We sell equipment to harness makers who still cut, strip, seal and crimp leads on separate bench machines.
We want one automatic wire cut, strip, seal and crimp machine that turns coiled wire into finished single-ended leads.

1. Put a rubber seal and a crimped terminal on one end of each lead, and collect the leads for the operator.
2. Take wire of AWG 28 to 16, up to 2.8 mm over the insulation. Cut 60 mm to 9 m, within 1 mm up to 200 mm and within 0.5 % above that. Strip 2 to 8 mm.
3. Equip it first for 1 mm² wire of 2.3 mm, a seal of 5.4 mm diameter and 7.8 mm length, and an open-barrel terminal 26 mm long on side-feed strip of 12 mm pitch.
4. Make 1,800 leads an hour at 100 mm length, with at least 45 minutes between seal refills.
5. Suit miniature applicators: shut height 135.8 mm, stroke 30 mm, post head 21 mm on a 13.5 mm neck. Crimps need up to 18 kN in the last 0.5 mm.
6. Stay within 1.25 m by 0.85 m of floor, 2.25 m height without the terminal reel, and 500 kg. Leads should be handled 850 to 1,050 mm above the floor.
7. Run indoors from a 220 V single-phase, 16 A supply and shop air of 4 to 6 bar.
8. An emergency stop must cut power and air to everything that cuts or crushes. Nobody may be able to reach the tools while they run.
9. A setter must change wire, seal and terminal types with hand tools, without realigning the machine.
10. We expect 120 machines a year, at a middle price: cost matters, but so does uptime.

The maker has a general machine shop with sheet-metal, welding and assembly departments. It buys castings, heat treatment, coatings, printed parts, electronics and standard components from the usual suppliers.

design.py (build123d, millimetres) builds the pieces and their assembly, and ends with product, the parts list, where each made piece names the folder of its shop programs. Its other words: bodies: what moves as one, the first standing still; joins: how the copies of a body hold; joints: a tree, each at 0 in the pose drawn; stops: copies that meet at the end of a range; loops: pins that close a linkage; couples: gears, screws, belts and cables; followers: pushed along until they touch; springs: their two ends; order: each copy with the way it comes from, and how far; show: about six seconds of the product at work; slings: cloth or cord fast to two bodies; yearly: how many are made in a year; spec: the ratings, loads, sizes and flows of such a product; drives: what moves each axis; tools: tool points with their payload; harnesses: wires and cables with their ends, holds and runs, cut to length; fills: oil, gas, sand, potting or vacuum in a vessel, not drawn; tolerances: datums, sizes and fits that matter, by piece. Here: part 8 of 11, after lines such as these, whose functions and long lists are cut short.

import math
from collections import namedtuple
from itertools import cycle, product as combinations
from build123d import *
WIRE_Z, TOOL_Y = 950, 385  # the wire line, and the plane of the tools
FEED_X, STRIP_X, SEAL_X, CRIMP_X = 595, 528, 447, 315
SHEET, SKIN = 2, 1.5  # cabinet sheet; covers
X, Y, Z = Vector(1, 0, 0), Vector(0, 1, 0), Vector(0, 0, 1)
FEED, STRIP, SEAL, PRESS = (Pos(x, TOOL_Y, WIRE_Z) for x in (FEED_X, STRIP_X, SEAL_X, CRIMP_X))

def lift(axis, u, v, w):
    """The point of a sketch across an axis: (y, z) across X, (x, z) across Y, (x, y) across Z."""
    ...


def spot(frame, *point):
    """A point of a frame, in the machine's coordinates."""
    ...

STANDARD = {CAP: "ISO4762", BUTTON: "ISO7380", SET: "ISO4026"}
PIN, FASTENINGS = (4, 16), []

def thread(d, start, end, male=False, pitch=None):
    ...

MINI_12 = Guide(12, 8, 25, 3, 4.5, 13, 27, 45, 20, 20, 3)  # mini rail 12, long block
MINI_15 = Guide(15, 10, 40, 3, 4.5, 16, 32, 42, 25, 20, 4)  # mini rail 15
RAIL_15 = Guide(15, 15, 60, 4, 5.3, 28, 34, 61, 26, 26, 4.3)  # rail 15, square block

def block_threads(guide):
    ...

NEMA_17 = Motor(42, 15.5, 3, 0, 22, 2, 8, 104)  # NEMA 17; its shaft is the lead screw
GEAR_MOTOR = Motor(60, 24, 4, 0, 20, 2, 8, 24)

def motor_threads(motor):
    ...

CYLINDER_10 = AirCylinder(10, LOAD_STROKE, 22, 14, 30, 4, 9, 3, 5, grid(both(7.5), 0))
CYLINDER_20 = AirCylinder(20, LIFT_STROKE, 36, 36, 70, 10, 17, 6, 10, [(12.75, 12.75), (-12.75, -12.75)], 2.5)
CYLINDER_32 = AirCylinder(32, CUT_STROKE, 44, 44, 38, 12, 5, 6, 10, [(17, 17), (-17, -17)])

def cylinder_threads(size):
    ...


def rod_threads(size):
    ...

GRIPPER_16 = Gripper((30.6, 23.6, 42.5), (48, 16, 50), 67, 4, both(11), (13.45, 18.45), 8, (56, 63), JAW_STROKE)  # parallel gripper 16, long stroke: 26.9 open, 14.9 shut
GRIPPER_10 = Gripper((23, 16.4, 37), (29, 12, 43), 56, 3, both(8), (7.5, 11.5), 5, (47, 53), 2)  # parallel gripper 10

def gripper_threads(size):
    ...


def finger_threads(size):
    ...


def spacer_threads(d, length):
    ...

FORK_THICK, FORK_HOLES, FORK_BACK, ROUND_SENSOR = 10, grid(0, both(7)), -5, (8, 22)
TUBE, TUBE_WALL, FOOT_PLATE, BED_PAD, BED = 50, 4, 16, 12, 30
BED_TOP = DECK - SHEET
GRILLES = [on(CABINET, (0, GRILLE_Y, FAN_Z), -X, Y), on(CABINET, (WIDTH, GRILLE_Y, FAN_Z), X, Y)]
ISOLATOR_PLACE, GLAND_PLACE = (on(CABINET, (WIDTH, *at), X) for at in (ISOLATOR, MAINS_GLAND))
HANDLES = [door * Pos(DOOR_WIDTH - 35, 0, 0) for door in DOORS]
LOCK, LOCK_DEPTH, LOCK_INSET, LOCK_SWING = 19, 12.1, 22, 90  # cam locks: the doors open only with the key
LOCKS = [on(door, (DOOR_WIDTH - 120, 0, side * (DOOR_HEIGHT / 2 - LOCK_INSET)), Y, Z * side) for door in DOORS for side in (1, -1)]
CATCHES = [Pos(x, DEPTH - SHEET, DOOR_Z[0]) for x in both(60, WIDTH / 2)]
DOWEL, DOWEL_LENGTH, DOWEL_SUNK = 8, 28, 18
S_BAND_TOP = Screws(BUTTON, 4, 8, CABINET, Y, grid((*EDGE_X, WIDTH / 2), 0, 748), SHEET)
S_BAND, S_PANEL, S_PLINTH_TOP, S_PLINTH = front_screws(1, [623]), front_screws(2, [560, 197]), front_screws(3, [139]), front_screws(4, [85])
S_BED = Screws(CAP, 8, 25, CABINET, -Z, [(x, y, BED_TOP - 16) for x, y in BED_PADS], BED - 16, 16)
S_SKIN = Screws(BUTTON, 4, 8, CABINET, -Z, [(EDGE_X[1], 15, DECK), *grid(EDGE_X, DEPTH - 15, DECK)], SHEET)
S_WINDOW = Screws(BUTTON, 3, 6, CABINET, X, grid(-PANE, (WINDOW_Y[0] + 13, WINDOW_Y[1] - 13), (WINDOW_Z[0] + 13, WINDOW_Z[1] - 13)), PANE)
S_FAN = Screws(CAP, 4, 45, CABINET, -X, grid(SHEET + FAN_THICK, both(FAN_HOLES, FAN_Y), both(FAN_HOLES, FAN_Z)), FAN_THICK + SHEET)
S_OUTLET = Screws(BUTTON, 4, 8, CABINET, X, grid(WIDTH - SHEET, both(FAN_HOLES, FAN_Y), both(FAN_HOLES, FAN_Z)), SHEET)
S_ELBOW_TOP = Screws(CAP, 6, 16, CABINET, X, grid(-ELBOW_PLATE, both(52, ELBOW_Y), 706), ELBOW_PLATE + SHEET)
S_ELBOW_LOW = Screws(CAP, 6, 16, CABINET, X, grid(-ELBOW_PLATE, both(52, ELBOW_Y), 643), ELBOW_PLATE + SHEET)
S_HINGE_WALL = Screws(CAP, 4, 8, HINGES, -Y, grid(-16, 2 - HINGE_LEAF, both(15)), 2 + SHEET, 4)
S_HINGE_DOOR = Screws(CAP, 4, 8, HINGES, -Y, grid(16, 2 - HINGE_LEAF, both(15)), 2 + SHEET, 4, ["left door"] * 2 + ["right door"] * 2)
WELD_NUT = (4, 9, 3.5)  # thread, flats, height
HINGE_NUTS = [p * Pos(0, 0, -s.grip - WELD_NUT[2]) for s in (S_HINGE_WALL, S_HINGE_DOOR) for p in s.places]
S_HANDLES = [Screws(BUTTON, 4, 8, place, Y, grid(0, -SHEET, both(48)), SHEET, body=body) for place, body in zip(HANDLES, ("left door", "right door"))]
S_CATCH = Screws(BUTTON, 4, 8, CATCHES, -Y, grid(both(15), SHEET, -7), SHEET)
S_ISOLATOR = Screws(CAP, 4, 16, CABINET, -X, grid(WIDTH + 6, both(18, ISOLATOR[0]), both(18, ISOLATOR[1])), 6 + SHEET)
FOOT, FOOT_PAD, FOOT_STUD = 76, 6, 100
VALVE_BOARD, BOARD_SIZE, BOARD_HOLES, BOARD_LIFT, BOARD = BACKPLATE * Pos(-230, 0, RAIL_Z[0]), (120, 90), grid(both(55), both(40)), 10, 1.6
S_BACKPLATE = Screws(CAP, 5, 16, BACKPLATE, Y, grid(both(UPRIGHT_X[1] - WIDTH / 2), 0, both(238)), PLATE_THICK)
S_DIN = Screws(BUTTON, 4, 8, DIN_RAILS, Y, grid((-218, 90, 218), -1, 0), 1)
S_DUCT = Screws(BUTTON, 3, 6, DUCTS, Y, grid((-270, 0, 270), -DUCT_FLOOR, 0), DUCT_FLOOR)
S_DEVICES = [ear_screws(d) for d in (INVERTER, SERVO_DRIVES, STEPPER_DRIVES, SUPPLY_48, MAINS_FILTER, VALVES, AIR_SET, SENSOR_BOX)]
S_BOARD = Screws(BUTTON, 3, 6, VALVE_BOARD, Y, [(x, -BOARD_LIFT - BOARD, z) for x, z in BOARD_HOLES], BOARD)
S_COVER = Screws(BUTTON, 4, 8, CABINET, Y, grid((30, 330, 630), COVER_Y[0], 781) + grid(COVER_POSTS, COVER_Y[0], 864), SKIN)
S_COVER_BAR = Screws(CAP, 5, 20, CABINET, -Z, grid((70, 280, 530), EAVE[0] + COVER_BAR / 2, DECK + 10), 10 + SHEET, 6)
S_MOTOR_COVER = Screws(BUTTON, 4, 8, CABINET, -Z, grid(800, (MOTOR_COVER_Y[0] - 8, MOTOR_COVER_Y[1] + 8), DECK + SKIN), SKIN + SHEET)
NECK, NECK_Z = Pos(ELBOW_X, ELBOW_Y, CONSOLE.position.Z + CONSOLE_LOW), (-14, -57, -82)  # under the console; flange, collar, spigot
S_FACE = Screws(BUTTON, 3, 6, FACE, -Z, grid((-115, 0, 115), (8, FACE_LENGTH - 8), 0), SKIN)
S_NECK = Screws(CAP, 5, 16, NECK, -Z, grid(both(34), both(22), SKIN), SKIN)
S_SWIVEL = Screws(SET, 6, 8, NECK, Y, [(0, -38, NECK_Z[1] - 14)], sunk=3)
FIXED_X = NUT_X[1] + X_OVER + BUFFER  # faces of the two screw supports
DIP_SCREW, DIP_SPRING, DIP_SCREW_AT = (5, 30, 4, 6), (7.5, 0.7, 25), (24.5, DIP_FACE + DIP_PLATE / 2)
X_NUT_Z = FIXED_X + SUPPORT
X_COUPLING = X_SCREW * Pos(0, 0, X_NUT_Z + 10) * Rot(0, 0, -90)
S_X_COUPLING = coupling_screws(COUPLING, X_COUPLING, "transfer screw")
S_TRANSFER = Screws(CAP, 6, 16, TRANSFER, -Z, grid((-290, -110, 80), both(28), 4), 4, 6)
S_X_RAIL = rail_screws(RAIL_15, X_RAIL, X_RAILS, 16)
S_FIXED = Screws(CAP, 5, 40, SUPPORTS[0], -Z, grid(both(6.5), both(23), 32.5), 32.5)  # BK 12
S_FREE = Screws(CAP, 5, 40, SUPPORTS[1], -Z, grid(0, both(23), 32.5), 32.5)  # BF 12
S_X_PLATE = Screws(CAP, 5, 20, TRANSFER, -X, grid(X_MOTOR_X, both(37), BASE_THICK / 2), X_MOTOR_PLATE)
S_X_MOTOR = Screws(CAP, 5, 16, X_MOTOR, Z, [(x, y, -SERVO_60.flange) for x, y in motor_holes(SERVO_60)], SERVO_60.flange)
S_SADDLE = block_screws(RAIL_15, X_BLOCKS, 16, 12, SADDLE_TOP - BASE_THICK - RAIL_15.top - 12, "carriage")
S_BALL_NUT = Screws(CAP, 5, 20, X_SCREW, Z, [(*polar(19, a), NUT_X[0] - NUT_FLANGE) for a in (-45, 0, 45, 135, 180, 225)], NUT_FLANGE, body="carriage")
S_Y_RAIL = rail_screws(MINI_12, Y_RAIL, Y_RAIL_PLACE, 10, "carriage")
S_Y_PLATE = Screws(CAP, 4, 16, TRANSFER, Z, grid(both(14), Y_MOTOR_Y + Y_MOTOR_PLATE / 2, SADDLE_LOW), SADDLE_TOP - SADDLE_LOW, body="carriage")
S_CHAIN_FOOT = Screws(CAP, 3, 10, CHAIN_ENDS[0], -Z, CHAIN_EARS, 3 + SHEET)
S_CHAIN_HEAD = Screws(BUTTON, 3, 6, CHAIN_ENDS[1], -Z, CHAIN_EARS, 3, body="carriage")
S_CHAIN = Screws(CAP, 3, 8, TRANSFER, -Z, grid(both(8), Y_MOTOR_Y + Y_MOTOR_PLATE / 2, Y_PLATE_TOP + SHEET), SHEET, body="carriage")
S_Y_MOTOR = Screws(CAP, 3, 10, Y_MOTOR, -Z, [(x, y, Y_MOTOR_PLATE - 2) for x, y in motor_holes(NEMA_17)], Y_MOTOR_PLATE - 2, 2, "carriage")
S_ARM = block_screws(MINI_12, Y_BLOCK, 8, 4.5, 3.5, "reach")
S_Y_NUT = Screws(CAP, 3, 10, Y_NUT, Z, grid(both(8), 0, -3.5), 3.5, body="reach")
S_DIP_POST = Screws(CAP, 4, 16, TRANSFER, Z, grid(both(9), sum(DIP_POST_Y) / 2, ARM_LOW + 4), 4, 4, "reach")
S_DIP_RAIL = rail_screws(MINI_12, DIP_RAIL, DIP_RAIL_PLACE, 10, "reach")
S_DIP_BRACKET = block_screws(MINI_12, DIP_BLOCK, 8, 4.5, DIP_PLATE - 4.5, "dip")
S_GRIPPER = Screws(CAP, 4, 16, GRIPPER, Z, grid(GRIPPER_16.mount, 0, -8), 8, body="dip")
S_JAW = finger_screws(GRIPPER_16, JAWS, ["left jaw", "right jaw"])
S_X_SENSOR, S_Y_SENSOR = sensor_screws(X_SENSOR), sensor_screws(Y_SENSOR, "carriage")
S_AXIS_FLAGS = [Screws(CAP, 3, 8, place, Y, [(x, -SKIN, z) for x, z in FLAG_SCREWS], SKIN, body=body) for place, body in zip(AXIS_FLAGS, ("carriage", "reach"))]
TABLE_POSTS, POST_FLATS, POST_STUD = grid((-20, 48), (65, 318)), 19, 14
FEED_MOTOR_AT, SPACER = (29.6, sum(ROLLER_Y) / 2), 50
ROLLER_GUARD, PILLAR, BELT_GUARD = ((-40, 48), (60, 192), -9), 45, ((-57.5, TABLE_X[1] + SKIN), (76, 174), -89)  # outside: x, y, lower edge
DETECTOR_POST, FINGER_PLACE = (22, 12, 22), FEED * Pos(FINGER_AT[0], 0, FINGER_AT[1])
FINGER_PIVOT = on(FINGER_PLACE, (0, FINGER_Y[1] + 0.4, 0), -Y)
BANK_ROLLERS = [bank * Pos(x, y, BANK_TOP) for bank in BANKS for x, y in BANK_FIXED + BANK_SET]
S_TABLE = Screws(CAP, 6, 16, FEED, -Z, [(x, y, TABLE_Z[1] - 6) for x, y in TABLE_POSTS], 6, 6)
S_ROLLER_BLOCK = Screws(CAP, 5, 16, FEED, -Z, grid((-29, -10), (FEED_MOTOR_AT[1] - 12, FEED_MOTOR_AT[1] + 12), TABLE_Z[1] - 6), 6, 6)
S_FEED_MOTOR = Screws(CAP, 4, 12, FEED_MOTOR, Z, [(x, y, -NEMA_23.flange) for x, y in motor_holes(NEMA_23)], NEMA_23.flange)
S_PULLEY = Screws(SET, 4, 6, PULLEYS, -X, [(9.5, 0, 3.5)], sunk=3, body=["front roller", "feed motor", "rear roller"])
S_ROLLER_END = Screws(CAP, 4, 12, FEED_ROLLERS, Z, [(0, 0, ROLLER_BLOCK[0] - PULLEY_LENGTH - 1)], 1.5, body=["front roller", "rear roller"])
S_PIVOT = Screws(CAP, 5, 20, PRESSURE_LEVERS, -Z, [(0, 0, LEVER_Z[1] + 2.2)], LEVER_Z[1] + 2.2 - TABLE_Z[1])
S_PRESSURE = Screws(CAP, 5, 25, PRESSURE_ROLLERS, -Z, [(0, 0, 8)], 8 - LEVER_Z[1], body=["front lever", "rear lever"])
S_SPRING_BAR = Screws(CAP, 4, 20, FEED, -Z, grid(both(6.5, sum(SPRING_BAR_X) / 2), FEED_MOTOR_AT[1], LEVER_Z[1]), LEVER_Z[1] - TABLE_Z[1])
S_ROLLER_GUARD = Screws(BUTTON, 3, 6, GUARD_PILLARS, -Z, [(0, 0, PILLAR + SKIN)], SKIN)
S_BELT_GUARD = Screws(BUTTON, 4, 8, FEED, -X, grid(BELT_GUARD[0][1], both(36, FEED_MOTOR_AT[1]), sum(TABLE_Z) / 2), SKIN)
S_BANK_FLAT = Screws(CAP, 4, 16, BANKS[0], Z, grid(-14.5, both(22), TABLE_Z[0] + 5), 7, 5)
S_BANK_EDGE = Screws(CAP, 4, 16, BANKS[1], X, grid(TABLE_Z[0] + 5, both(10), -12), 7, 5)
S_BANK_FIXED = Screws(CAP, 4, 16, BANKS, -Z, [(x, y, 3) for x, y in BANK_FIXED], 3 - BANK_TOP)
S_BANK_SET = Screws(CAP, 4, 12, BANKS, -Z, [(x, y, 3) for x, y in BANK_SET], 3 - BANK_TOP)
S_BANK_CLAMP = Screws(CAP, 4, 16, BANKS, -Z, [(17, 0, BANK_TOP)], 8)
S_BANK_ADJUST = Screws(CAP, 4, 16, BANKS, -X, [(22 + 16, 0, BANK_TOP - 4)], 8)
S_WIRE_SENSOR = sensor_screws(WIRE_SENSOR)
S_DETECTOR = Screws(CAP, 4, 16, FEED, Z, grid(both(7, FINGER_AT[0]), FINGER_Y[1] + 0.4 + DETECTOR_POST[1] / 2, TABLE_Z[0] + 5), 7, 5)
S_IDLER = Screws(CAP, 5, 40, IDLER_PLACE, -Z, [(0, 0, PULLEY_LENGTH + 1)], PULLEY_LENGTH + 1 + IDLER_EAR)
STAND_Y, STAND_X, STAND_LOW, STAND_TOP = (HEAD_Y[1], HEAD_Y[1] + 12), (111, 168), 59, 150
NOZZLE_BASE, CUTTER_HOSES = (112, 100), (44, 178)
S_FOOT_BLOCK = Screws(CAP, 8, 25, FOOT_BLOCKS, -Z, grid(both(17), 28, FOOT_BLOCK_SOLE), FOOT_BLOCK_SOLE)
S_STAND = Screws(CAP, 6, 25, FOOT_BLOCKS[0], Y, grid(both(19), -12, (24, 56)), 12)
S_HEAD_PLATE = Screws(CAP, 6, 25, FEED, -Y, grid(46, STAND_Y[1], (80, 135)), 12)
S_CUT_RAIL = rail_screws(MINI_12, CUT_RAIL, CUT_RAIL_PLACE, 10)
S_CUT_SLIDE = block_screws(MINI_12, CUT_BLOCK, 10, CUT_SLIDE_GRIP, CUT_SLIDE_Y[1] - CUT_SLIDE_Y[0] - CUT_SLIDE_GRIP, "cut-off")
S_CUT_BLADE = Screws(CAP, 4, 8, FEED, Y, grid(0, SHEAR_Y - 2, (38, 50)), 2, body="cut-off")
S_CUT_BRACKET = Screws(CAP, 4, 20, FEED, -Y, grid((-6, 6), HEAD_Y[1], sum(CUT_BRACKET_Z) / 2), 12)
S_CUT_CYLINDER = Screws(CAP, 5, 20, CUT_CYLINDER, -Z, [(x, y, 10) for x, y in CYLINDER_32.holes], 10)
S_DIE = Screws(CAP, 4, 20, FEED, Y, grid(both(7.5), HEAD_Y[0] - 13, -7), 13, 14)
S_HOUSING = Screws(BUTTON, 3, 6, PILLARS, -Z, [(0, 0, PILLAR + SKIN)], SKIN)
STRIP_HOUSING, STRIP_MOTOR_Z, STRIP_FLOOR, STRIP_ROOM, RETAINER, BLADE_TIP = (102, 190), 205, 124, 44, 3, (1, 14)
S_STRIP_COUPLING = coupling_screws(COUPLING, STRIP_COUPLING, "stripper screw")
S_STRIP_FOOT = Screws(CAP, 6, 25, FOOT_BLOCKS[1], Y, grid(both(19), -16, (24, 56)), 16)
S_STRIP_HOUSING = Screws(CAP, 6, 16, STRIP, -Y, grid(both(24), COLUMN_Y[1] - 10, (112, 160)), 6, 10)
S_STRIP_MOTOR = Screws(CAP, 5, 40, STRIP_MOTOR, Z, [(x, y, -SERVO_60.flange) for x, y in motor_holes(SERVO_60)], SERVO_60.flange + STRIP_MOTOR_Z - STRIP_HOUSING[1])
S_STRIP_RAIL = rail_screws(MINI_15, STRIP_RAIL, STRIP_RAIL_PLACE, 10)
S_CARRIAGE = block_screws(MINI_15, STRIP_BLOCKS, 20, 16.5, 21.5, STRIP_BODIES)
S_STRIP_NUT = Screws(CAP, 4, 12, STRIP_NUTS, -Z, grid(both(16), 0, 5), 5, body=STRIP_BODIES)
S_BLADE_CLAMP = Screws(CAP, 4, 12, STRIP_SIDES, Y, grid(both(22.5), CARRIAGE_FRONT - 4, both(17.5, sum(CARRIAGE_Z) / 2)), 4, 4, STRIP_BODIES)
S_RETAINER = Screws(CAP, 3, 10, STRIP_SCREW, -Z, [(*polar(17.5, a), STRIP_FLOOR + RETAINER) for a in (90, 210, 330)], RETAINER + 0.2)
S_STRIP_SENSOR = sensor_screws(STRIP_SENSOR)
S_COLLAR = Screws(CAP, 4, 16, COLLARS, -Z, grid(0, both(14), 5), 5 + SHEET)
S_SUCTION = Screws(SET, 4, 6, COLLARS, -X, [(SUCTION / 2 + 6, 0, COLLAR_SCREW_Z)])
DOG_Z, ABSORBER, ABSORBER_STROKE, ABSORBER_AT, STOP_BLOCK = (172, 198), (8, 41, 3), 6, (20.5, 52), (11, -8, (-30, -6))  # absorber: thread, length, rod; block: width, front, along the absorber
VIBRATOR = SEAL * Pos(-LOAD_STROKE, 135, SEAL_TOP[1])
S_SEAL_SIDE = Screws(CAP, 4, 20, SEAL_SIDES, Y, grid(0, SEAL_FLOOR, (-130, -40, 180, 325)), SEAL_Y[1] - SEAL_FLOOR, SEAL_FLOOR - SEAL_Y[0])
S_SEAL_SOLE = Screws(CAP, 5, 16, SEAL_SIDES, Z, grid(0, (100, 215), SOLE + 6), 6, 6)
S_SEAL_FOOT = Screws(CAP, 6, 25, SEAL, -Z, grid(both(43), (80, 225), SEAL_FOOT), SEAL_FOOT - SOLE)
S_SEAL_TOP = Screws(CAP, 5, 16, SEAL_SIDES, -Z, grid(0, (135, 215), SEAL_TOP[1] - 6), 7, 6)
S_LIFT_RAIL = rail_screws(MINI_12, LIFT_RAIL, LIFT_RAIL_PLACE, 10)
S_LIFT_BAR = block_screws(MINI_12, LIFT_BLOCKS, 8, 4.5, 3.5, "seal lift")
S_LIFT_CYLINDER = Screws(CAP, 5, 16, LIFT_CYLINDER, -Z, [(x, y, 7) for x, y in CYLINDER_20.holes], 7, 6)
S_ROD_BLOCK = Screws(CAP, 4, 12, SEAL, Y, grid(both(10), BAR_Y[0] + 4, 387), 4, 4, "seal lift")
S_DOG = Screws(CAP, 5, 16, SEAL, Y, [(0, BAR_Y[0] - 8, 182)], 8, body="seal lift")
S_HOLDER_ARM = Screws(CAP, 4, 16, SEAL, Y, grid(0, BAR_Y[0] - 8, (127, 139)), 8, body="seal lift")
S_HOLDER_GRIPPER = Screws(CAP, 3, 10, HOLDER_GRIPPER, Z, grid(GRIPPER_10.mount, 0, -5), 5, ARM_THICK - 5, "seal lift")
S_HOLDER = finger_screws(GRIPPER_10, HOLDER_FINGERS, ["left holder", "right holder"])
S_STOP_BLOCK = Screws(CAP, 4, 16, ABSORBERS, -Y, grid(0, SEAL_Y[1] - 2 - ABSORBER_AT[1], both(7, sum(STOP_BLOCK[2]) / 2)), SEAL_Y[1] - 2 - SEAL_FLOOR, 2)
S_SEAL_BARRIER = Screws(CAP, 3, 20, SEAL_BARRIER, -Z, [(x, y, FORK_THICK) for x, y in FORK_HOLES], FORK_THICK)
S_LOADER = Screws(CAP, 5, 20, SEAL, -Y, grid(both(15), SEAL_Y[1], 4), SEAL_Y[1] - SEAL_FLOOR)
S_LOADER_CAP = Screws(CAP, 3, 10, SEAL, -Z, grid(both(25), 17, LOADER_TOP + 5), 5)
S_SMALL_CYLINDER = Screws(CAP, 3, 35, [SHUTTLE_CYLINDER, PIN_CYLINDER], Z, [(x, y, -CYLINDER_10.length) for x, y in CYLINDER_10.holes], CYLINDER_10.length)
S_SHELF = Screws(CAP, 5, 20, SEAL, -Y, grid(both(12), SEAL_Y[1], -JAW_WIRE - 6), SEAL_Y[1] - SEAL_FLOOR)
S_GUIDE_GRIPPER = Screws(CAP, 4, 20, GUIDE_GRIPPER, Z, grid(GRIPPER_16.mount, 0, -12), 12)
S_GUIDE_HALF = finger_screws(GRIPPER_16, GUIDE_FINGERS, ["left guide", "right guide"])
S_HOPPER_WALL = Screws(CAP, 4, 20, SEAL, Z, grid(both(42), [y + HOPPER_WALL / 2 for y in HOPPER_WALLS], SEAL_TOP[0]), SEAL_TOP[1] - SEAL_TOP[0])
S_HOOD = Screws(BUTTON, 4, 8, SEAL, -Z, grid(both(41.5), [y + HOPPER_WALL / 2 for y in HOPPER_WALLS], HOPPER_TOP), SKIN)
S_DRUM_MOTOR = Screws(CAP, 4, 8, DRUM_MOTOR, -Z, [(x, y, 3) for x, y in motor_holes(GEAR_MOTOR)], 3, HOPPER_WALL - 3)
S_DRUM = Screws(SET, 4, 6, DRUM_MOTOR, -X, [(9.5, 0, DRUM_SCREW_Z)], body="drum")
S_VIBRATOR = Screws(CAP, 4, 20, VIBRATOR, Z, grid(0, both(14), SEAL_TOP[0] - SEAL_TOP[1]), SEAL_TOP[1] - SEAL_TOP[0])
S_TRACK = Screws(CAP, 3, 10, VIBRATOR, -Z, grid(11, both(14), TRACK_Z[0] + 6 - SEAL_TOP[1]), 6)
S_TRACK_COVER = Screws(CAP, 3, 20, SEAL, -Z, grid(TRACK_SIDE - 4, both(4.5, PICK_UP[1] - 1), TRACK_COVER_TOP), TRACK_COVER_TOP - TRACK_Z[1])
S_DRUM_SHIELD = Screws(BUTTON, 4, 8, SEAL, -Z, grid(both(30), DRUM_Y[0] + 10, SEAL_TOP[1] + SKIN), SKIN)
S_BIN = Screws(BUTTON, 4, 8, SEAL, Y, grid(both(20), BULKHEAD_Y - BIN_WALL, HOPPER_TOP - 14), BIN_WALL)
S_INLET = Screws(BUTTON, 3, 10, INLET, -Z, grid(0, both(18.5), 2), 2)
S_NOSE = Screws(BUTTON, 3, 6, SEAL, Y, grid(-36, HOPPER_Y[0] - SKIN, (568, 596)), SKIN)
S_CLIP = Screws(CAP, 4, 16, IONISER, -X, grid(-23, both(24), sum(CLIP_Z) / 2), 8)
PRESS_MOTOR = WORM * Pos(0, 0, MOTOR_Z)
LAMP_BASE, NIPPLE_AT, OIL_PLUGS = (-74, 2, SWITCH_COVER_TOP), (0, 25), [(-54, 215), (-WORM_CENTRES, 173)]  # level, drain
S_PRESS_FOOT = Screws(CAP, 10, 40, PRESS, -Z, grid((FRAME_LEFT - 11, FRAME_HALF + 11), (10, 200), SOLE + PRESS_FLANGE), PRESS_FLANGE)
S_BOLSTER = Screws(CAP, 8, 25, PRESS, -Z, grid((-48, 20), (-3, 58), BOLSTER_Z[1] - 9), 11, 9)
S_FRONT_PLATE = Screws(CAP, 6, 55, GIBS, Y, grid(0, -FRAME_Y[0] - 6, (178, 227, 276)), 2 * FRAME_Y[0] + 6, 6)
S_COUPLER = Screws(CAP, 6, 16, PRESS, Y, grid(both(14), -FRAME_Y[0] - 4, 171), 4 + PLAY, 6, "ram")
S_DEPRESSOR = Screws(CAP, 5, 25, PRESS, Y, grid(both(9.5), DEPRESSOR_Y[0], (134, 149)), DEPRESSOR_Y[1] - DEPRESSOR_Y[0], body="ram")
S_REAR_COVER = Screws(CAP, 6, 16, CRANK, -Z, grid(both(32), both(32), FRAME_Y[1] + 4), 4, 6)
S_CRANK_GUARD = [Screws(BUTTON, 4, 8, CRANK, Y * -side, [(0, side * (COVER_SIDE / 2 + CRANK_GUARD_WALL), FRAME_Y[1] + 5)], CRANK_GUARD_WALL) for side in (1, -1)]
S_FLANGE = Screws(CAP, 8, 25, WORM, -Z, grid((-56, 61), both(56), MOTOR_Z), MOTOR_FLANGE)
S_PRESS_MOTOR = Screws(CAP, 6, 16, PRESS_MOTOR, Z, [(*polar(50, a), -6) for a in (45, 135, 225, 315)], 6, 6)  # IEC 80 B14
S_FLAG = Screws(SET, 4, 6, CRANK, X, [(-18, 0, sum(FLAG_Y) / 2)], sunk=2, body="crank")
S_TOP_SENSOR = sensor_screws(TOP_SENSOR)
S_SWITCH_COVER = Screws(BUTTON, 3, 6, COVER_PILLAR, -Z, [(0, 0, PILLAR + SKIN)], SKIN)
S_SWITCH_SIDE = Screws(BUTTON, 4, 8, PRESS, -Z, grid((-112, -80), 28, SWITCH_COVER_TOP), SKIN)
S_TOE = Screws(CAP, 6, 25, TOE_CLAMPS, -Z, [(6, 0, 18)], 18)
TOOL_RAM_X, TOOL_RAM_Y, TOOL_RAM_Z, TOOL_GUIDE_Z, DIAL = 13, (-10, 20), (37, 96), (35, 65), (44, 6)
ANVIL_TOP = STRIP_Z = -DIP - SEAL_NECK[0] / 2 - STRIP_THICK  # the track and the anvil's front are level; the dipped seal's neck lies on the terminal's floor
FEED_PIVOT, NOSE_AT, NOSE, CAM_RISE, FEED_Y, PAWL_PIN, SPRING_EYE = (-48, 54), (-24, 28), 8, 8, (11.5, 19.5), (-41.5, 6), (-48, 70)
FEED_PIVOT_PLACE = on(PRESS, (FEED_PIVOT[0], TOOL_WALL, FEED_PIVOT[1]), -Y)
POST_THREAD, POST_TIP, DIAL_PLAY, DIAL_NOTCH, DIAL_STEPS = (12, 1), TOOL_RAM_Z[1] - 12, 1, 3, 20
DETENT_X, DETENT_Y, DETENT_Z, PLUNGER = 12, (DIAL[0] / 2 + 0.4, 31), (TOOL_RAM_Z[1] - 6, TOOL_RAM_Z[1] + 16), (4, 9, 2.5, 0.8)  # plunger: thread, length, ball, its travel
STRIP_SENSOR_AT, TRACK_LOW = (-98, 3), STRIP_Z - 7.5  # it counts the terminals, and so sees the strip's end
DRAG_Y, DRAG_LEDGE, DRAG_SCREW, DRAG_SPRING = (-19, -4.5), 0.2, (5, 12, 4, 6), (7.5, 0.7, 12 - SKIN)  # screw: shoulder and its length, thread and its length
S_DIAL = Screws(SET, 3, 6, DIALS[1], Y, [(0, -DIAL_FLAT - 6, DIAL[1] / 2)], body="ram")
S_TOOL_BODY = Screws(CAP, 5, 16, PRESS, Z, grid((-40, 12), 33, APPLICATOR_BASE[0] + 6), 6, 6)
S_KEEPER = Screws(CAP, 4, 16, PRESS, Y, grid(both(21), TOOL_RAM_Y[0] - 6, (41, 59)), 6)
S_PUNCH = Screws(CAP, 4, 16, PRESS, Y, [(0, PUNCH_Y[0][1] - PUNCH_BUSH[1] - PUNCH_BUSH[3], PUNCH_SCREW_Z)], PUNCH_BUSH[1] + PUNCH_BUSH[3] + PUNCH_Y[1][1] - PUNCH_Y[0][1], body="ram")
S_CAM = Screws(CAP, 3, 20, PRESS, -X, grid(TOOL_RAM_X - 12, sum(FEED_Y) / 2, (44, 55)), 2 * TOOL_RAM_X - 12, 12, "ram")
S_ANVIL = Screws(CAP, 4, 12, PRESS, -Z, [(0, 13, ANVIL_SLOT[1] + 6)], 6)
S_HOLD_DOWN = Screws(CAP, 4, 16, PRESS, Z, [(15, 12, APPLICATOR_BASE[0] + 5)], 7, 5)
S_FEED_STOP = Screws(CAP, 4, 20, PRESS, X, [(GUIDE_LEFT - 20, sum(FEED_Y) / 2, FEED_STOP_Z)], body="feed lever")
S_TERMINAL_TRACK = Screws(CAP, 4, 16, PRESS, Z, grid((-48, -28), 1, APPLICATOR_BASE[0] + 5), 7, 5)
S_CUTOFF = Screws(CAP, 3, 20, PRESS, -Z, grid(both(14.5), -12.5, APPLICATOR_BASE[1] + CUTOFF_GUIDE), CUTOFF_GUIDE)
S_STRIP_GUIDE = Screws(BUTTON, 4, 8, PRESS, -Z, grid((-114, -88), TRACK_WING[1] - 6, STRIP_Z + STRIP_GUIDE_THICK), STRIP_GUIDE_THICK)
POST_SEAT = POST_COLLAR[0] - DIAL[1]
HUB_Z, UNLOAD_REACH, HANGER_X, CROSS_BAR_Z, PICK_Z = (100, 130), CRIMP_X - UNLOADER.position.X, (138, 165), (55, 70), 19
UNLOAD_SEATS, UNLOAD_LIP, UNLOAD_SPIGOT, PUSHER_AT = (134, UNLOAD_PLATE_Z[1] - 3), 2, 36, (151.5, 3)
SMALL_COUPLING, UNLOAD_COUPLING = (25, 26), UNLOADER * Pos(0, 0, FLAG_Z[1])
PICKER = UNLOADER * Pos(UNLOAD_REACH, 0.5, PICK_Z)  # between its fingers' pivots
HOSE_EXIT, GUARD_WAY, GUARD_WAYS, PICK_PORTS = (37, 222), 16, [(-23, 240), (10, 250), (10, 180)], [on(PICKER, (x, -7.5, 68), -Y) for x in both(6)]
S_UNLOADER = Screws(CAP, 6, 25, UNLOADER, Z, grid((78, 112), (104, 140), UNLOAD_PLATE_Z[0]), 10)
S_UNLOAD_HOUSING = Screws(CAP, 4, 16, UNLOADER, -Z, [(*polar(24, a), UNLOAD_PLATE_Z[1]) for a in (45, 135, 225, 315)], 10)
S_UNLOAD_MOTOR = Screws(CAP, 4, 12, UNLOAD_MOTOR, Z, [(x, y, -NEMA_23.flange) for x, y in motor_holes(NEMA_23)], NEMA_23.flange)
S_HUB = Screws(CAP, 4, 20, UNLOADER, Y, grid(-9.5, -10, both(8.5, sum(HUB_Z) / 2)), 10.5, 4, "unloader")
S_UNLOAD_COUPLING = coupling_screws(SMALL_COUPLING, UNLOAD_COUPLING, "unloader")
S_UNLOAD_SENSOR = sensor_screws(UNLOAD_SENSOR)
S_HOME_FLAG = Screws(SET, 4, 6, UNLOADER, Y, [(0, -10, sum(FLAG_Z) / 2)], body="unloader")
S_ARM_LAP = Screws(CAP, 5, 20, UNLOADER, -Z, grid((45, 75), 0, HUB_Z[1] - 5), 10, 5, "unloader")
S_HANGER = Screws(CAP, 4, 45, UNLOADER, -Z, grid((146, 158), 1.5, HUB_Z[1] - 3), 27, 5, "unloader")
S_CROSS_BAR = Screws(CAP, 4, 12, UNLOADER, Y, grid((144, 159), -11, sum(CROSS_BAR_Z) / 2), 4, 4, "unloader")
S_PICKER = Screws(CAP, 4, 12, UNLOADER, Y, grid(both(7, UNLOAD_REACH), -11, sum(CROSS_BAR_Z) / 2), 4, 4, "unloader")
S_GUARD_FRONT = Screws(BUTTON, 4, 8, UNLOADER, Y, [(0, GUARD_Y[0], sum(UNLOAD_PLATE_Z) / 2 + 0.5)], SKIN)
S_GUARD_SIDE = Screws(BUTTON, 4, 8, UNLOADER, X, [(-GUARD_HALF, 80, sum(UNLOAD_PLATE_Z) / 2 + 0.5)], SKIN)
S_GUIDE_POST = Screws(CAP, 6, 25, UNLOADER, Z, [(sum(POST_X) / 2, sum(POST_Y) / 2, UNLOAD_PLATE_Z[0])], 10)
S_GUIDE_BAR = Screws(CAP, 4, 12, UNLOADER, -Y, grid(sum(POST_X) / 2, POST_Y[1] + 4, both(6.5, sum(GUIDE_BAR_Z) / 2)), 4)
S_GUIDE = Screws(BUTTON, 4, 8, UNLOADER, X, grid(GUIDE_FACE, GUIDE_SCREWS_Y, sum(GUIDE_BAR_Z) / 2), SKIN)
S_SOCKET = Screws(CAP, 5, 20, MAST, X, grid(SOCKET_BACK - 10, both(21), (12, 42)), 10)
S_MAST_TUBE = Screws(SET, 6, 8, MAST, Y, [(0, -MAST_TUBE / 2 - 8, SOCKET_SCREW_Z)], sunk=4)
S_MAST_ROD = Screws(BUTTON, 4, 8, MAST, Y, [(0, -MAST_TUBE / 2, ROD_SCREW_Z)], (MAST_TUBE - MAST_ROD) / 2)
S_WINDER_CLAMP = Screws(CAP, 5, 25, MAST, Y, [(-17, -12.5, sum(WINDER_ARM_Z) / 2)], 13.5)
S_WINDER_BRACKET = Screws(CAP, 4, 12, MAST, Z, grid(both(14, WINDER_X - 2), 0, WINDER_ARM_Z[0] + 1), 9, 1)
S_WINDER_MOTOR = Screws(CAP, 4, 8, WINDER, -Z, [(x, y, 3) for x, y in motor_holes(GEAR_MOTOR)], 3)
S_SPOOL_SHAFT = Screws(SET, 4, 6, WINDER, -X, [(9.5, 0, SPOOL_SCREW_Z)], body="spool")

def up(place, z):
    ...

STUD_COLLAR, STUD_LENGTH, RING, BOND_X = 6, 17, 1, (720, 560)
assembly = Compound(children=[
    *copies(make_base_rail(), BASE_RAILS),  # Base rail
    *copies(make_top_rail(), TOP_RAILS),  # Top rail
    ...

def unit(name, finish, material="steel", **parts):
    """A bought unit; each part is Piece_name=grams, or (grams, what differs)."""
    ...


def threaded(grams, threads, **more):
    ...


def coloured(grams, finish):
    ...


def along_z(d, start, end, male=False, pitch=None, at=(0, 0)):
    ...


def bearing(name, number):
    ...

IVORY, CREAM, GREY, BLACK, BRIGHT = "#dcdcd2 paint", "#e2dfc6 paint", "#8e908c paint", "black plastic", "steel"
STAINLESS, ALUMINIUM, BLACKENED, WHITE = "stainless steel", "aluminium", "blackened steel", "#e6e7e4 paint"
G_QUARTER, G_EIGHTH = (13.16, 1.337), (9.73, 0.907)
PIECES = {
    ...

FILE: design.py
    **{s.name: {"bought": f"{STANDARD[s.head]} M{s.d}x{s.length}"} for s in FASTENINGS},
    **{piece: {"bought": name} for piece, name in {
        "Foot nut": "ISO4035 M16", "Lock nut": "ISO4035 M12x1", "Thin nut": "ISO4035 M8x1", "Crank nut": "ISO4035 M20x1.5", "Cover ring": "ORING 71x3", "Wing nut": "DIN315 M6", "Drum insert": "INSERT M4x5", "Spool washer": "ISO7089 M6", "Mains gland": "GLAND M16",
        "Station dowel": f"ISO2338 {DOWEL}x{DOWEL_LENGTH}", "Dowel pin": "ISO2338 4x16",
        "Stop nut": "ISO4032 M4"}.items()},
    **bearing("Roller bearing", "608"), **bearing("Spindle bearing", "6001"), **bearing("Rear bearing", "6205"),
    **bearing("Upper worm bearing", "6006"),
    **unit("drawn cup needle roller bearing HK1512", BRIGHT, Needle_bearing=11),
    **unit("spherical roller bearing 22208", BRIGHT, Main_bearing_inner=170, Main_bearing_outer=360),
    **unit("lip seal 40 x 52 x 7 NBR, with dust lip", "black rubber", "rubber NBR", Lip_seal=14),
    **unit("circlip DIN 472, 52 x 2", BLACKENED, "spring steel", Cover_circlip=(9, {"flexible": True})),
    **unit("circlip DIN 471, 30 x 1.5", BLACKENED, "spring steel", Worm_circlip=(3, {"flexible": True})),
    **unit("bronze bush 25 x 29 x 22 with grease groove", "bronze", "bronze", Link_bush=33),
    **unit("bronze bush 16 x 20 x 22 with grease groove", "bronze", "bronze", Wrist_bush=22),
    **unit("support washer DIN 988, 8 x 12 x 2", BRIGHT, Roller_shim=1),
    **unit("flange nut DIN 6923, M5", "zinc steel", Idler_nut=threaded(1.8, along_z(5, 0, 5))),
    **unit("large washer ISO 7093, M4", "zinc steel", Roller_washer=0.8),
    **unit("parallel key DIN 6885, 10 x 8 x 56", BRIGHT, Wheel_key=34),
    **unit("grease nipple M6", "zinc steel", Grease_nipple=threaded(4, along_z(6, 0, -5, True))),
    **unit("flush grease nipple M6", "zinc steel", Flush_nipple=threaded(1, along_z(6, 0, -5, True))),
    **unit("filler plug G1/8 with breather", "brass", "brass", Oil_breather=threaded(12, along_z(G_EIGHTH[0], 0, -8, True, G_EIGHTH[1]))),
    **unit("screw plug G1/8", "zinc steel", Oil_plug=threaded(7, along_z(G_EIGHTH[0], 0, -8, True, G_EIGHTH[1]))),

    **unit("butt hinge 50 x 48", BLACK, "zinc", Hinge_wall_leaf=50, Hinge_door_leaf=40),
    **unit("hexagon weld nut M4", IVORY, Hinge_nut=threaded(1.1, along_z(WELD_NUT[0], 0, WELD_NUT[2]))),
    **unit("bow handle 96", "chrome", Door_handle=threaded(55, S_HANDLES[0].threads(HANDLES[0]))),
    **unit("magnetic door catch 40 N", BLACK, "PA6", Door_catch=threaded(30, S_CATCH.threads(CATCHES[0], 2))),
    **unit("cam lock 19 with key", "chrome", "zinc", Door_lock=threaded(20, along_z(LOCK, 0, -12, True, 1)), Lock_barrel=12, Lock_tongue=coloured(12, "zinc steel")),
    **unit("levelling foot M16 x 76 with rubber pad", "#55524c paint", Levelling_foot=threaded(520, along_z(16, 42, FOOT_STUD, True, 2)), Foot_pad=coloured(35, "#d9791f rubber")),
    **unit("filter grille 150 with mat", "#a9aaa5 plastic", "ABS", Filter_grille=threaded(110, S_FAN.threads(GRILLES[0]))),
    **unit("fan 120 x 38, 220 V 20 W", BLACK, "aluminium", Fan=480),
    **unit("bulkhead quick coupling G1/4", "chrome", Air_coupling=threaded(75, along_z(G_QUARTER[0], 0, -14, True, G_QUARTER[1]))),
    **unit("lock nut G1/4", "chrome", "brass", Bulkhead_nut=threaded(5, along_z(G_QUARTER[0], 0, 5, False, G_QUARTER[1]))),
    **unit("grommet 16", "black rubber", "rubber", Grommet=1),
    **unit("open grommet 16", "black rubber", "rubber", Guard_grommet=1),
    **unit("open grommet 30", "black rubber", "rubber", Deck_grommet=2),
    **unit("gland nut M16 x 1.5", "grey plastic", "PA6", Gland_nut=threaded(1, along_z(16, 0, 5, False, 1.5))),
    **unit("lockable isolator, two-pole 25 A", "grey plastic", "PA6", Isolator=threaded(130, S_ISOLATOR.threads(up(ISOLATOR_PLACE, -SHEET))), Isolator_handle=coloured(45, "#c4231c plastic")),
    **unit("parts bin 200 x 150 x 160", "#2a57a5 plastic", "PP", Scrap_bin=250),
    **unit("snap-in vent 60 with filter mat", BLACK, "TPE", Scrap_filter=12),
    **unit("self-adhesive cable tie mount 20 x 20", "#e4e4e0 plastic", "PA6", Tie_mount=1),

    **unit("DIN rail 35 x 7.5", "zinc steel", DIN_rail=140),
    **unit("slotted wiring duct 30 x 60 with lid", "grey plastic", "PVC", Wiring_duct=130, Duct_lid=45),
    **unit("grommet 28", "black rubber", "rubber", Way_grommet=3),
    **unit("edge protection strip for 3 sheet", "black rubber", "rubber", Edge_guard=35),
    **unit("sensor distribution box 24 V, twelve M8 sockets, with trunk cable", BLACK, "PBT", Sensor_box=200),
    **unit("earthing weld stud M6 with collar", "copper", Earth_stud=threaded(8, along_z(6, STUD_COLLAR, STUD_LENGTH, True))),
    **unit("nut M6 with captive toothed lock washer", "zinc steel", Earth_nut=threaded(3, along_z(6, 1, 6))),
    **unit("circuit breaker, two-pole C4", "#e4e4e0 plastic", "PA6", Small_breaker=220),
    **unit("circuit breaker, two-pole C16", "#e4e4e0 plastic", "PA6", Breaker=220),
    **unit("contactor 18 A, coil 24 V", "#55585c plastic", "PA6", Contactor=480),
    **unit("safety relay 24 V, two channels", "#e3c21a plastic", "PA6", Safety_relay=200),
    **unit("power supply 24 V 120 W", ALUMINIUM, "aluminium", Control_supply=600),
    **unit("programmable controller 24 V, 24 inputs, 24 outputs, five pulse axes", "#c9cbc8 plastic", "ABS", Controller=750),
    **unit("row of 60 terminals 2.5 mm2: feed-through, earth, and one with a fuse 5 x 20, T 2 A", "grey plastic", "PA6", Terminal_row=380),
    **unit("row of 12 earth terminals 2.5 mm2", "#5c9c3a plastic", "PA6", Earth_terminals=170),
    **unit("inverter 220 V 0.75 kW with DC braking and brake relay", "#3a3c40 plastic", "ABS", Inverter=1100),
    **unit("servo drive 220 V 400 W", "#3a3c40 plastic", "ABS", Servo_drive=900),
    **unit("stepper drive 48 V 5 A", BLACK, "aluminium", Stepper_drive=280),
    **unit("power supply 48 V 350 W", ALUMINIUM, "aluminium", Stepper_supply=850),
    **unit("mains filter 250 V 16 A", "zinc steel", Mains_filter=320),
    **unit("valve island, seven 5/2 and three normally closed 3/2 valves 24 V 2.5 W", ALUMINIUM, "aluminium", Valve_island=1300),
    **unit("air set G1/4: dump valve 24 V, filter-regulator, gauge, pressure switch", ALUMINIUM, "aluminium", Air_set=900),
    **unit("hexagon spacer M3 x 10", "brass", "brass", Board_spacer=threaded(2, spacer_threads(3, BOARD_LIFT))),
    **unit("hexagon spacer M3 x 45", "zinc steel", Pillar=threaded(9, spacer_threads(3, PILLAR))),
    **unit("hexagon spacer M4 x 50", "zinc steel", Motor_spacer=threaded(16, spacer_threads(4, SPACER))),

    **unit("support arm wall joint with panel coupling", GREY, "aluminium", Console_elbow=threaded(1100, S_SWIVEL.threads(NECK)), Console_neck=threaded(330, S_NECK.threads(NECK))),
    **unit("touch panel 7 inch, 24 V 8 W", "#1b1c1e plastic", "ABS", Touch_panel=600, Screen=coloured(30, "#4a4d4f plastic")),
    **unit("mounting clip", BLACK, "PA6", Panel_clip=2),
    **unit("rocker switch 22 x 28, two-pole 16 A", BLACK, "PA6", Power_switch=12, Power_rocker=coloured(2, "#c4231c plastic")),
    **unit("push button 19, 24 V", STAINLESS, Push_button=threaded(22, along_z(19, 0, -14, True, 1))),
    **unit("panel nut M19 x 1", "chrome", "brass", Panel_nut=threaded(3, along_z(19, 0, 3, False, 1))),
    **unit("emergency stop 22, two break contacts", "#c9c4b0 plastic", "PA6", Emergency_stop=threaded(40, along_z(22, 0, -14, True, 1)), Stop_mushroom=coloured(10, "#b8201e plastic")),
    **unit("panel nut M22 x 1", BLACK, "PA6", Stop_button_nut=threaded(2, along_z(22, 0, 6, False, 1))),

    **unit("linear rail 15 x 380", BRIGHT, Transfer_rail=550),
    **unit("linear block 15, square", BRIGHT, Transfer_block=threaded(180, block_threads(RAIL_15))),
    **unit("miniature rail 12 x 95", BRIGHT, Short_rail=60),
    **unit("miniature rail 12 x 60", BRIGHT, Dip_rail=38),
    **unit("miniature rail 12 x 170", BRIGHT, Lift_rail=110),
    **unit("miniature block 12, long", BRIGHT, Small_block=threaded(54, block_threads(MINI_12))),
    **unit("miniature rail 15 x 150", BRIGHT, Stripper_rail=160),
    **unit("miniature block 15", BRIGHT, Stripper_block=threaded(59, block_threads(MINI_15))),
    **unit("screw support BK12 with angular contact bearings", BLACKENED, Fixed_support=400),
    **unit("screw support BF12 with ball bearing", BLACKENED, Free_support=300),
    **unit("energy chain 14 x 19, radius 48, with end brackets", BLACK, "PA6", Energy_chain=(70, {"flexible": True})),
    **unit("urethane buffer 17 x 27 x 8", "#c98a2b rubber", "rubber", Buffer=3),
    **unit("ball screw 16 x 16 with flanged nut", BRIGHT, Ball_screw=threaded(600, along_z(12, X_NUT_Z - 2, FIXED_X + 35, True, 1)), Ball_nut=190),
    **unit("lead screw Tr16x4, right and left hand, with two nuts", BRIGHT, Twin_screw=threaded(330, along_z(12, STRIP_FLOOR - 2, STRIP_FLOOR + 12, True, 1)), Twin_screw_nut=coloured(70, "bronze")),
    **unit("clamping disc coupling 30 x 34, 10 to 14", ALUMINIUM, "aluminium", Servo_coupling=threaded(50, S_X_COUPLING.threads(X_COUPLING))),
    **unit("clamping disc coupling 25 x 26, 8 to 8", ALUMINIUM, "aluminium", Unloader_coupling=threaded(27, S_UNLOAD_COUPLING.threads(UNLOAD_COUPLING))),
    **unit("servo motor 60, 220 V 400 W, 1.27 N m, with encoder", "#1b1c1e paint", "aluminium", Transfer_motor=1150, Transfer_motor_shaft=coloured(150, BRIGHT)),
    **unit("servo motor 60, 220 V 200 W, 0.64 N m, with encoder", "#1b1c1e paint", "aluminium", Stripper_motor=720, Stripper_motor_shaft=coloured(130, BRIGHT)),
    **unit("stepper NEMA 17, 0.4 N m 1.7 A, with lead screw Tr8x16 and nut", "#1b1c1e paint", Reach_motor=threaded(250, motor_threads(NEMA_17)), Reach_screw=coloured(75, BRIGHT), Reach_nut=coloured(12, "brass")),
    **unit("stepper NEMA 23, 1.2 N m 4 A", "#1b1c1e paint", Stepper=700, Stepper_shaft=coloured(50, BRIGHT)),
    **unit("stepper NEMA 17, 0.3 N m 1.7 A, with planetary gearbox 15:1", "#1b1c1e paint", Unloader_motor=520, Unloader_motor_shaft=coloured(50, BRIGHT)),
    **unit("synchronous gear motor 60, 220 V 14 W", "zinc steel", Gear_motor=threaded(480, motor_threads(GEAR_MOTOR)), Gear_motor_shaft=coloured(50, BRIGHT)),
    **unit("induction motor 0.75 kW, 220 V three-phase, 1400 rpm, flange 80 B14, with spring-applied brake 8 N m, hand release and hexagon socket in the fan end", "#12305e paint", "aluminium", Press_motor=threaded(7950, S_PRESS_MOTOR.threads(PRESS_MOTOR)),
           Fan_cowl=coloured(300, "#111317 paint"), Press_motor_shaft=coloured(2600, BRIGHT)),
    **unit("parallel gripper, air cylinder 16, long stroke 12, with reed switch", ALUMINIUM, "aluminium", Gripper=threaded(130, gripper_threads(GRIPPER_16)),
           Gripper_finger=threaded(8, finger_threads(GRIPPER_16), finish=BRIGHT)),
    **unit("parallel gripper, air cylinder 10, closed by its spring", ALUMINIUM, "aluminium", Holder_gripper=threaded(47, gripper_threads(GRIPPER_10)),
           Holder_finger=threaded(4, finger_threads(GRIPPER_10), finish=BRIGHT)),
    **unit("180 degree angular gripper, air cylinder 10", ALUMINIUM, "aluminium", Picker=threaded(70, S_PICKER.threads(PICKER) + [thread(5, *(spot(PICKER.inverse() * port, 0, 0, z) for z in (0, -5.5))) for port in PICK_PORTS]), Picker_finger=coloured(6, BRIGHT)),
    **unit("compact air cylinder 32 x 15 with reed switch", ALUMINIUM, "aluminium", Cutter_cylinder=threaded(150, cylinder_threads(CYLINDER_32)), Cutter_piston=threaded(45, rod_threads(CYLINDER_32))),
    **unit("compact air cylinder 20 x 45 with reed switch", ALUMINIUM, "aluminium", Lift_cylinder=threaded(150, cylinder_threads(CYLINDER_20)), Lift_piston=threaded(50, rod_threads(CYLINDER_20))),
    **unit("miniature air cylinder 10 x 15 with reed switch", ALUMINIUM, "aluminium", Small_cylinder=20, Small_piston=threaded(5, rod_threads(CYLINDER_10))),
    **unit("flat inductive proximity switch 24 V, range 4 on steel", BLACK, "PBT", Proximity_switch=6),
    **unit("inductive proximity switch M8, 24 V", "chrome", "brass", Terminal_sensor=threaded(8, along_z(ROUND_SENSOR[0], 0, -ROUND_SENSOR[1], True, 1))),
    **unit("fork light barrier 12, 24 V", BLACK, "PBT", Seal_sensor=15),
    **unit("timing pulley 3M, 30 teeth, bore 8", ALUMINIUM, "aluminium", Pulley=threaded(24, [thread(4, (11, 0, 3.5), (4, 0, 3.5))])),
    **unit("timing belt 264-3M x 9", "black rubber", "rubber", Feed_belt=6),
    **unit("smooth idler pulley 26 x 11 with ball bearings", ALUMINIUM, "aluminium", Idler_hub=coloured(12, BRIGHT), Belt_idler=11),
    **unit("urethane roller 36 x 14 with ball bearing", "#c98a2b plastic", Pressure_roller_hub=coloured(12, BRIGHT), Pressure_roller=20),
    **unit("V-groove roller bearing 4 x 15", BRIGHT, Groove_roller_hub=2, Groove_roller=5),
    **unit("compression spring 6 x 1, free 38", BRIGHT, "spring steel", Pressure_spring=2),  # 42 N, 73 N at the roller
    **unit("compression spring 5 x 0.6, free 22", BRIGHT, "spring steel", Shear_spring=0.4),

    **unit("compression spring 7.5 x 0.7, free 37", BRIGHT, "spring steel", Dip_spring=1),  # 11 N, three times the weight that it lifts
    **unit("die spring ISO 10243, medium load, 20 x 10, free 89, 22 N/mm", "#1c2c4c paint", "spring steel", Depressor_spring=55),
    **unit("compression spring 7.5 x 0.7, free 14", BRIGHT, "spring steel", Drag_spring=0.5),  # the two hold the strip with 3 N
    **unit("compression spring 10.5 x 1, free 20", BRIGHT, "spring steel", Clutch_spring=1),
    **unit("torsion spring 10.4 x 0.8, 16 coils, wound up 90 degrees", BRIGHT, "spring steel", Pawl_spring=(2, {"flexible": True})),
    **unit("shoulder screw 5 x 12, M4", BLACKENED, Drag_screw=threaded(4, along_z(DRAG_SCREW[2], 0, -DRAG_SCREW[3], True))),
    **unit("shoulder screw 5 x 30, M4", BLACKENED, Dip_screw=threaded(7, along_z(DIP_SCREW[2], 0, -DIP_SCREW[3], True))),
    **unit("set screw M4 x 6 with brass tip", BLACKENED, Lock_screw=threaded(0.5, along_z(4, 0, -6, True))),
    **unit("hydraulic shock absorber M8 x 1 with stop nose, stroke 6, 3 J, 7 kJ an hour", BLACKENED, Shock_absorber=threaded(10, along_z(ABSORBER[0], 0, 4 - ABSORBER[1], True, 1)), Absorber_rod=coloured(1, BRIGHT)),
    **unit("one-way flow control valve, plug-in 4, throttles the exhaust", BLACK, "PBT", Speed_controller=6),
    **unit("spring ball plunger M4 x 9, 10 N", BLACKENED, Ball_plunger=threaded(0.6, along_z(PLUNGER[0], 0, -PLUNGER[1], True))),
    **unit("extension spring 6 x 1 with eyes, free 82", BRIGHT, "spring steel", Feed_spring=7),  # 34 N, 8 N at the pawl
    **unit("grooved pin with neck DIN 1469, C 3 x 16", BRIGHT, Anchor_pin=0.8),
    **unit("hardened dowel pin ISO 8734, 3 x 28", BRIGHT, Long_pin=1.5),
    **unit("jointed air nozzle G1/8", "#161a66 plastic", "acetal (POM)", Nozzle_base=threaded(4, [thread(G_EIGHTH[0], lift(Y, *NOZZLE_BASE, STAND_Y[0]), lift(Y, *NOZZLE_BASE, STAND_Y[0] + 7), True, G_EIGHTH[1])],
           finish="#d9651f plastic"), Nozzle_hose=30, Nozzle_tip=coloured(2, "#d9651f plastic")),
    **unit("in-line air ejector, push-in 10, draws 80 l/min for 35 l/min at 5 bar", ALUMINIUM, "aluminium", Ejector=70),
    **unit("soft polyurethane hose 9 x 14", "clear", "TPE", Scrap_pipe=40),
    **unit("push-in union 8, bored through", "chrome", "brass", Tube_union=18),
    **unit("push-in Y fitting 4 with stem", BLACK, "PBT", Branch_fitting=4),
    **unit("push-in fitting M5 x 4", "chrome", "brass", Air_fitting=threaded(4, along_z(5, 0, -4, True))),
    **unit("screw-in vacuum ejector M5, push-in 4", "chrome", "brass", Seal_ejector=threaded(9, along_z(5, 0, -4, True))),
    **unit("linear vibrator 220 V 8 W", "#55585c paint", Vibrator=threaded(480, S_VIBRATOR.threads(VIBRATOR) + S_TRACK.threads(VIBRATOR))),
    **unit("mains inlet C14 with switch and fuse", BLACK, "PA6", Hopper_inlet=30),
    **unit("mains plug C13", BLACK, "PVC", Hopper_plug=30),
    **unit("ionising bar 24 V 3 W", "#7fb4dc plastic", "ABS", Ioniser=130),
    **unit("rocker switch 12 x 17, two-pole, 24 V 6 A", BLACK, "PA6", Lamp_switch=5),
    **unit("gooseneck work lamp, LED 24 V 3 W", "#c9cbcc paint", Work_lamp=threaded(110, along_z(8, LAMP_BASE[2], LAMP_BASE[2] - 8, True, 1, LAMP_BASE[:2]))),
    **unit("star knob 40 with stud M6", BLACK, "PA6", Star_knob=threaded(28, along_z(6, 0, 50, True))),
}
# Threads of made pieces that take feet or other made pieces.
for piece, threads in {
    "Foot plate": along_z(16, 0, FOOT_PLATE, pitch=2),
    "Table post": along_z(8, 0, -POST_STUD, True),
    "Bed plate": [t for x, y in TABLE_POSTS for t in along_z(8, BED_TOP, BED_TOP - 20, at=(FEED_X + x, TOOL_Y + y))],
    "Ram post": along_z(POST_THREAD[0], POST_SEAT, POST_TIP, True, POST_THREAD[1]),
    "Tool ram": along_z(POST_THREAD[0], TOOL_RAM_Z[1], POST_TIP - 2, pitch=POST_THREAD[1]),
    "Insulation dial": along_z(POST_THREAD[0], 0, DIAL[1], pitch=POST_THREAD[1]),
    "Detector post": [thread(5, *(spot(FEED.inverse() * FINGER_PIVOT, 0, 0, z) for z in (0, -DETECTOR_POST[1])))],
    "Pawl pin": along_z(3, FEED_Y[0], FEED_Y[1] - 1, True),
    "Feed lever": [thread(3, *(list(lift(Y, *PAWL_PIN, y)) for y in FEED_Y))],
    "Feed pivot": along_z(5, 0, -9, True),
    "Applicator body": [thread(5, *(spot(PRESS.inverse() * FEED_PIVOT_PLACE, 0, 0, z) for z in (0, -12)))],
    "Pusher pin": along_z(5, 0, 8, True),
    "Terminal track": along_z(ROUND_SENSOR[0], TRACK_LOW, STRIP_Z, pitch=1, at=STRIP_SENSOR_AT),
    "Stop block": along_z(ABSORBER[0], *STOP_BLOCK[2], pitch=1),
    "Arm hanger": along_z(5, CROSS_BAR_Z[0], CROSS_BAR_Z[0] + 12, at=PUSHER_AT),
}.items():
    PIECES[piece]["threads"] = threads


# ---------------------------------------------------------------- product: bodies, joins and joints
def each(text):
    """Copy names: "Leg 2 3, Saddle" is Leg-2, Leg-3 and Saddle-1; "Leg 1:4" is all four; "@head" is a group."""
    found = []
    for item in text.split(", "):
        words = item.split()
        name, numbers = " ".join(w for w in words if not w[0].isdigit()), [w.split(":") for w in words if w[0].isdigit()]
        found += [item] if item[0] == "@" else [f"{name}-{k}" for n in numbers or [["1"]] for k in range(int(n[0]), int(n[-1]) + 1)]
    return found


def join(kind, *pairs):
    """Each pair is "a / b": copy to copy in turn, or one copy to several."""
    found = []
    for pair in pairs:
        first, second = (each(side) for side in pair.split(" / "))
        count = max(len(first), len(second))
        found += [[a, b, kind] for a, b in zip(first * count, (second * count)[:count])]
    return found


MOVING = {
    "left door": "Door 1, Hinge door leaf 1 2, Hinge nut 9:12, Door handle 1, Earth stud 4, Earth nut 4", "right door": "Door 2, Hinge door leaf 3 4, Hinge nut 13:16, Door handle 2, Earth stud 5, Earth nut 5",
    **{f"lock {k + 1}": f"Lock barrel {k + 1}, Lock tongue {k + 1}" for k in range(len(LOCKS))},
    "transfer screw": "Ball screw, Lock nut 1, Servo coupling 1, Transfer motor shaft",
    "carriage": "Saddle, Axis flag 1, Transfer block 1 2, Ball nut, Short rail 1, Dowel pin 7 8, Reach motor plate, Reach motor, Proximity switch 2, Chain bracket, Tie mount 16 37",
    "reach screw": "Reach screw", "reach": "Reach arm, Axis flag 2, Small block 1, Reach nut, Dip post, Dip rail, Dip screw", "dip": "Dip bracket, Small block 5, Gripper 1",
    "left jaw": "Gripper finger 1, Left jaw", "right jaw": "Gripper finger 2, Right jaw",
    "feed motor": "Stepper shaft 1, Pulley 2", "front roller": "Feed roller 1, Pulley 1, Roller bearing inner 1 3, Roller inner sleeve 1, Roller shim 1, Roller washer 1",
    "rear roller": "Feed roller 2, Pulley 3, Roller bearing inner 2 4, Roller inner sleeve 2, Roller shim 2, Roller washer 2",
    "front lever": "Pressure lever 1, Pressure roller hub 1", "rear lever": "Pressure lever 2, Pressure roller hub 2", "release": "Release cam",
    "front idler": "Pressure roller 1", "rear idler": "Pressure roller 2", "belt idler": "Belt idler", "wire finger": "Detector finger",
    **{f"straightener {k + 1}": f"Groove roller {k + 1}" for k in range(len(BANK_ROLLERS))},
    "cut-off": "Cutter slide, Cutter blade, Cutter piston, Small block 2",
    "stripper screw": "Twin screw, Lock nut 2, Servo coupling 2, Stripper motor shaft, Spindle bearing inner 1 2",
    "upper blade": "Blade carriage 1, Blade clamp 1, Stripping blade 1, Twin screw nut 1, Stripper block 1",
    "lower blade": "Blade carriage 2, Blade clamp 2, Stripping blade 2, Twin screw nut 2, Screw shield, Stripper block 2",
    "seal lift": "Lift bar, Rod block, Stop dog, Lift piston, Holder arm, Holder gripper, Small block 3 4",
    "upper absorber": "Absorber rod 1", "lower absorber": "Absorber rod 2",
    "left holder": "Holder finger 1, Left holder half", "right holder": "Holder finger 2, Right holder half",
    "shuttle": "Shuttle, Small piston 1", "seal pin": "Push pin, Small piston 2",
    "left guide": "Gripper finger 3, Left guide half", "right guide": "Gripper finger 4, Right guide half", "drum": "Seal drum, Drum insert, Gear motor shaft 1",
    "crank": "Crankshaft, Main bearing inner, Rear bearing inner, Wheel key, Worm wheel, Wheel spacer, Seal sleeve, Crank flag, Crank nut",
    "worm": "Worm, Worm circlip, Upper worm bearing inner, Press motor shaft",
    "link": "Link, Link bush, Wrist bush, Flush nipple 1",
    "ram": "Ram, Flush nipple 2, Wrist pin, Ram coupler, Depressor guide, Tool ram, Ram post, Lock screw 3, Crimp dial, Insulation dial, Ball plunger 1 2, Long pin 1 2, Punch bush, Insulation punch, Punch spacer, Conductor punch, Feed cam",
    "depressor": "Wire depressor, Depressor rod, Dowel pin 16",
    "feed lever": "Feed lever, Pawl pin, Pawl sleeve, Anchor pin 2, Stop nut", "pawl": "Feed pawl", "shear": "Carrier shear",
    "unloader": "Unloader spindle, Unloader inner sleeve, Home flag, Unloader coupling, Lock nut 3, Spindle bearing inner 3 4, Unloader motor shaft, Arm hub, Unloader arm, Arm hanger, Cross bar, Pusher pin, Picker, Air fitting 1 2",
    "left finger": "Picker finger 1", "right finger": "Picker finger 2",
    "spool": "Spool shaft, Clutch spring, Roller shim 3, Spool half 1 2, Spool washer, Wing nut, Gear motor shaft 2",  # the halves slip on the shaft once the paper is taut
}
BODIES = {"frame": each("Base rail"),
          **{body: each(text) + [copy for s in FASTENINGS for copy, owner in zip(s.copies, s.bodies) if owner == body] for body, text in MOVING.items()}}
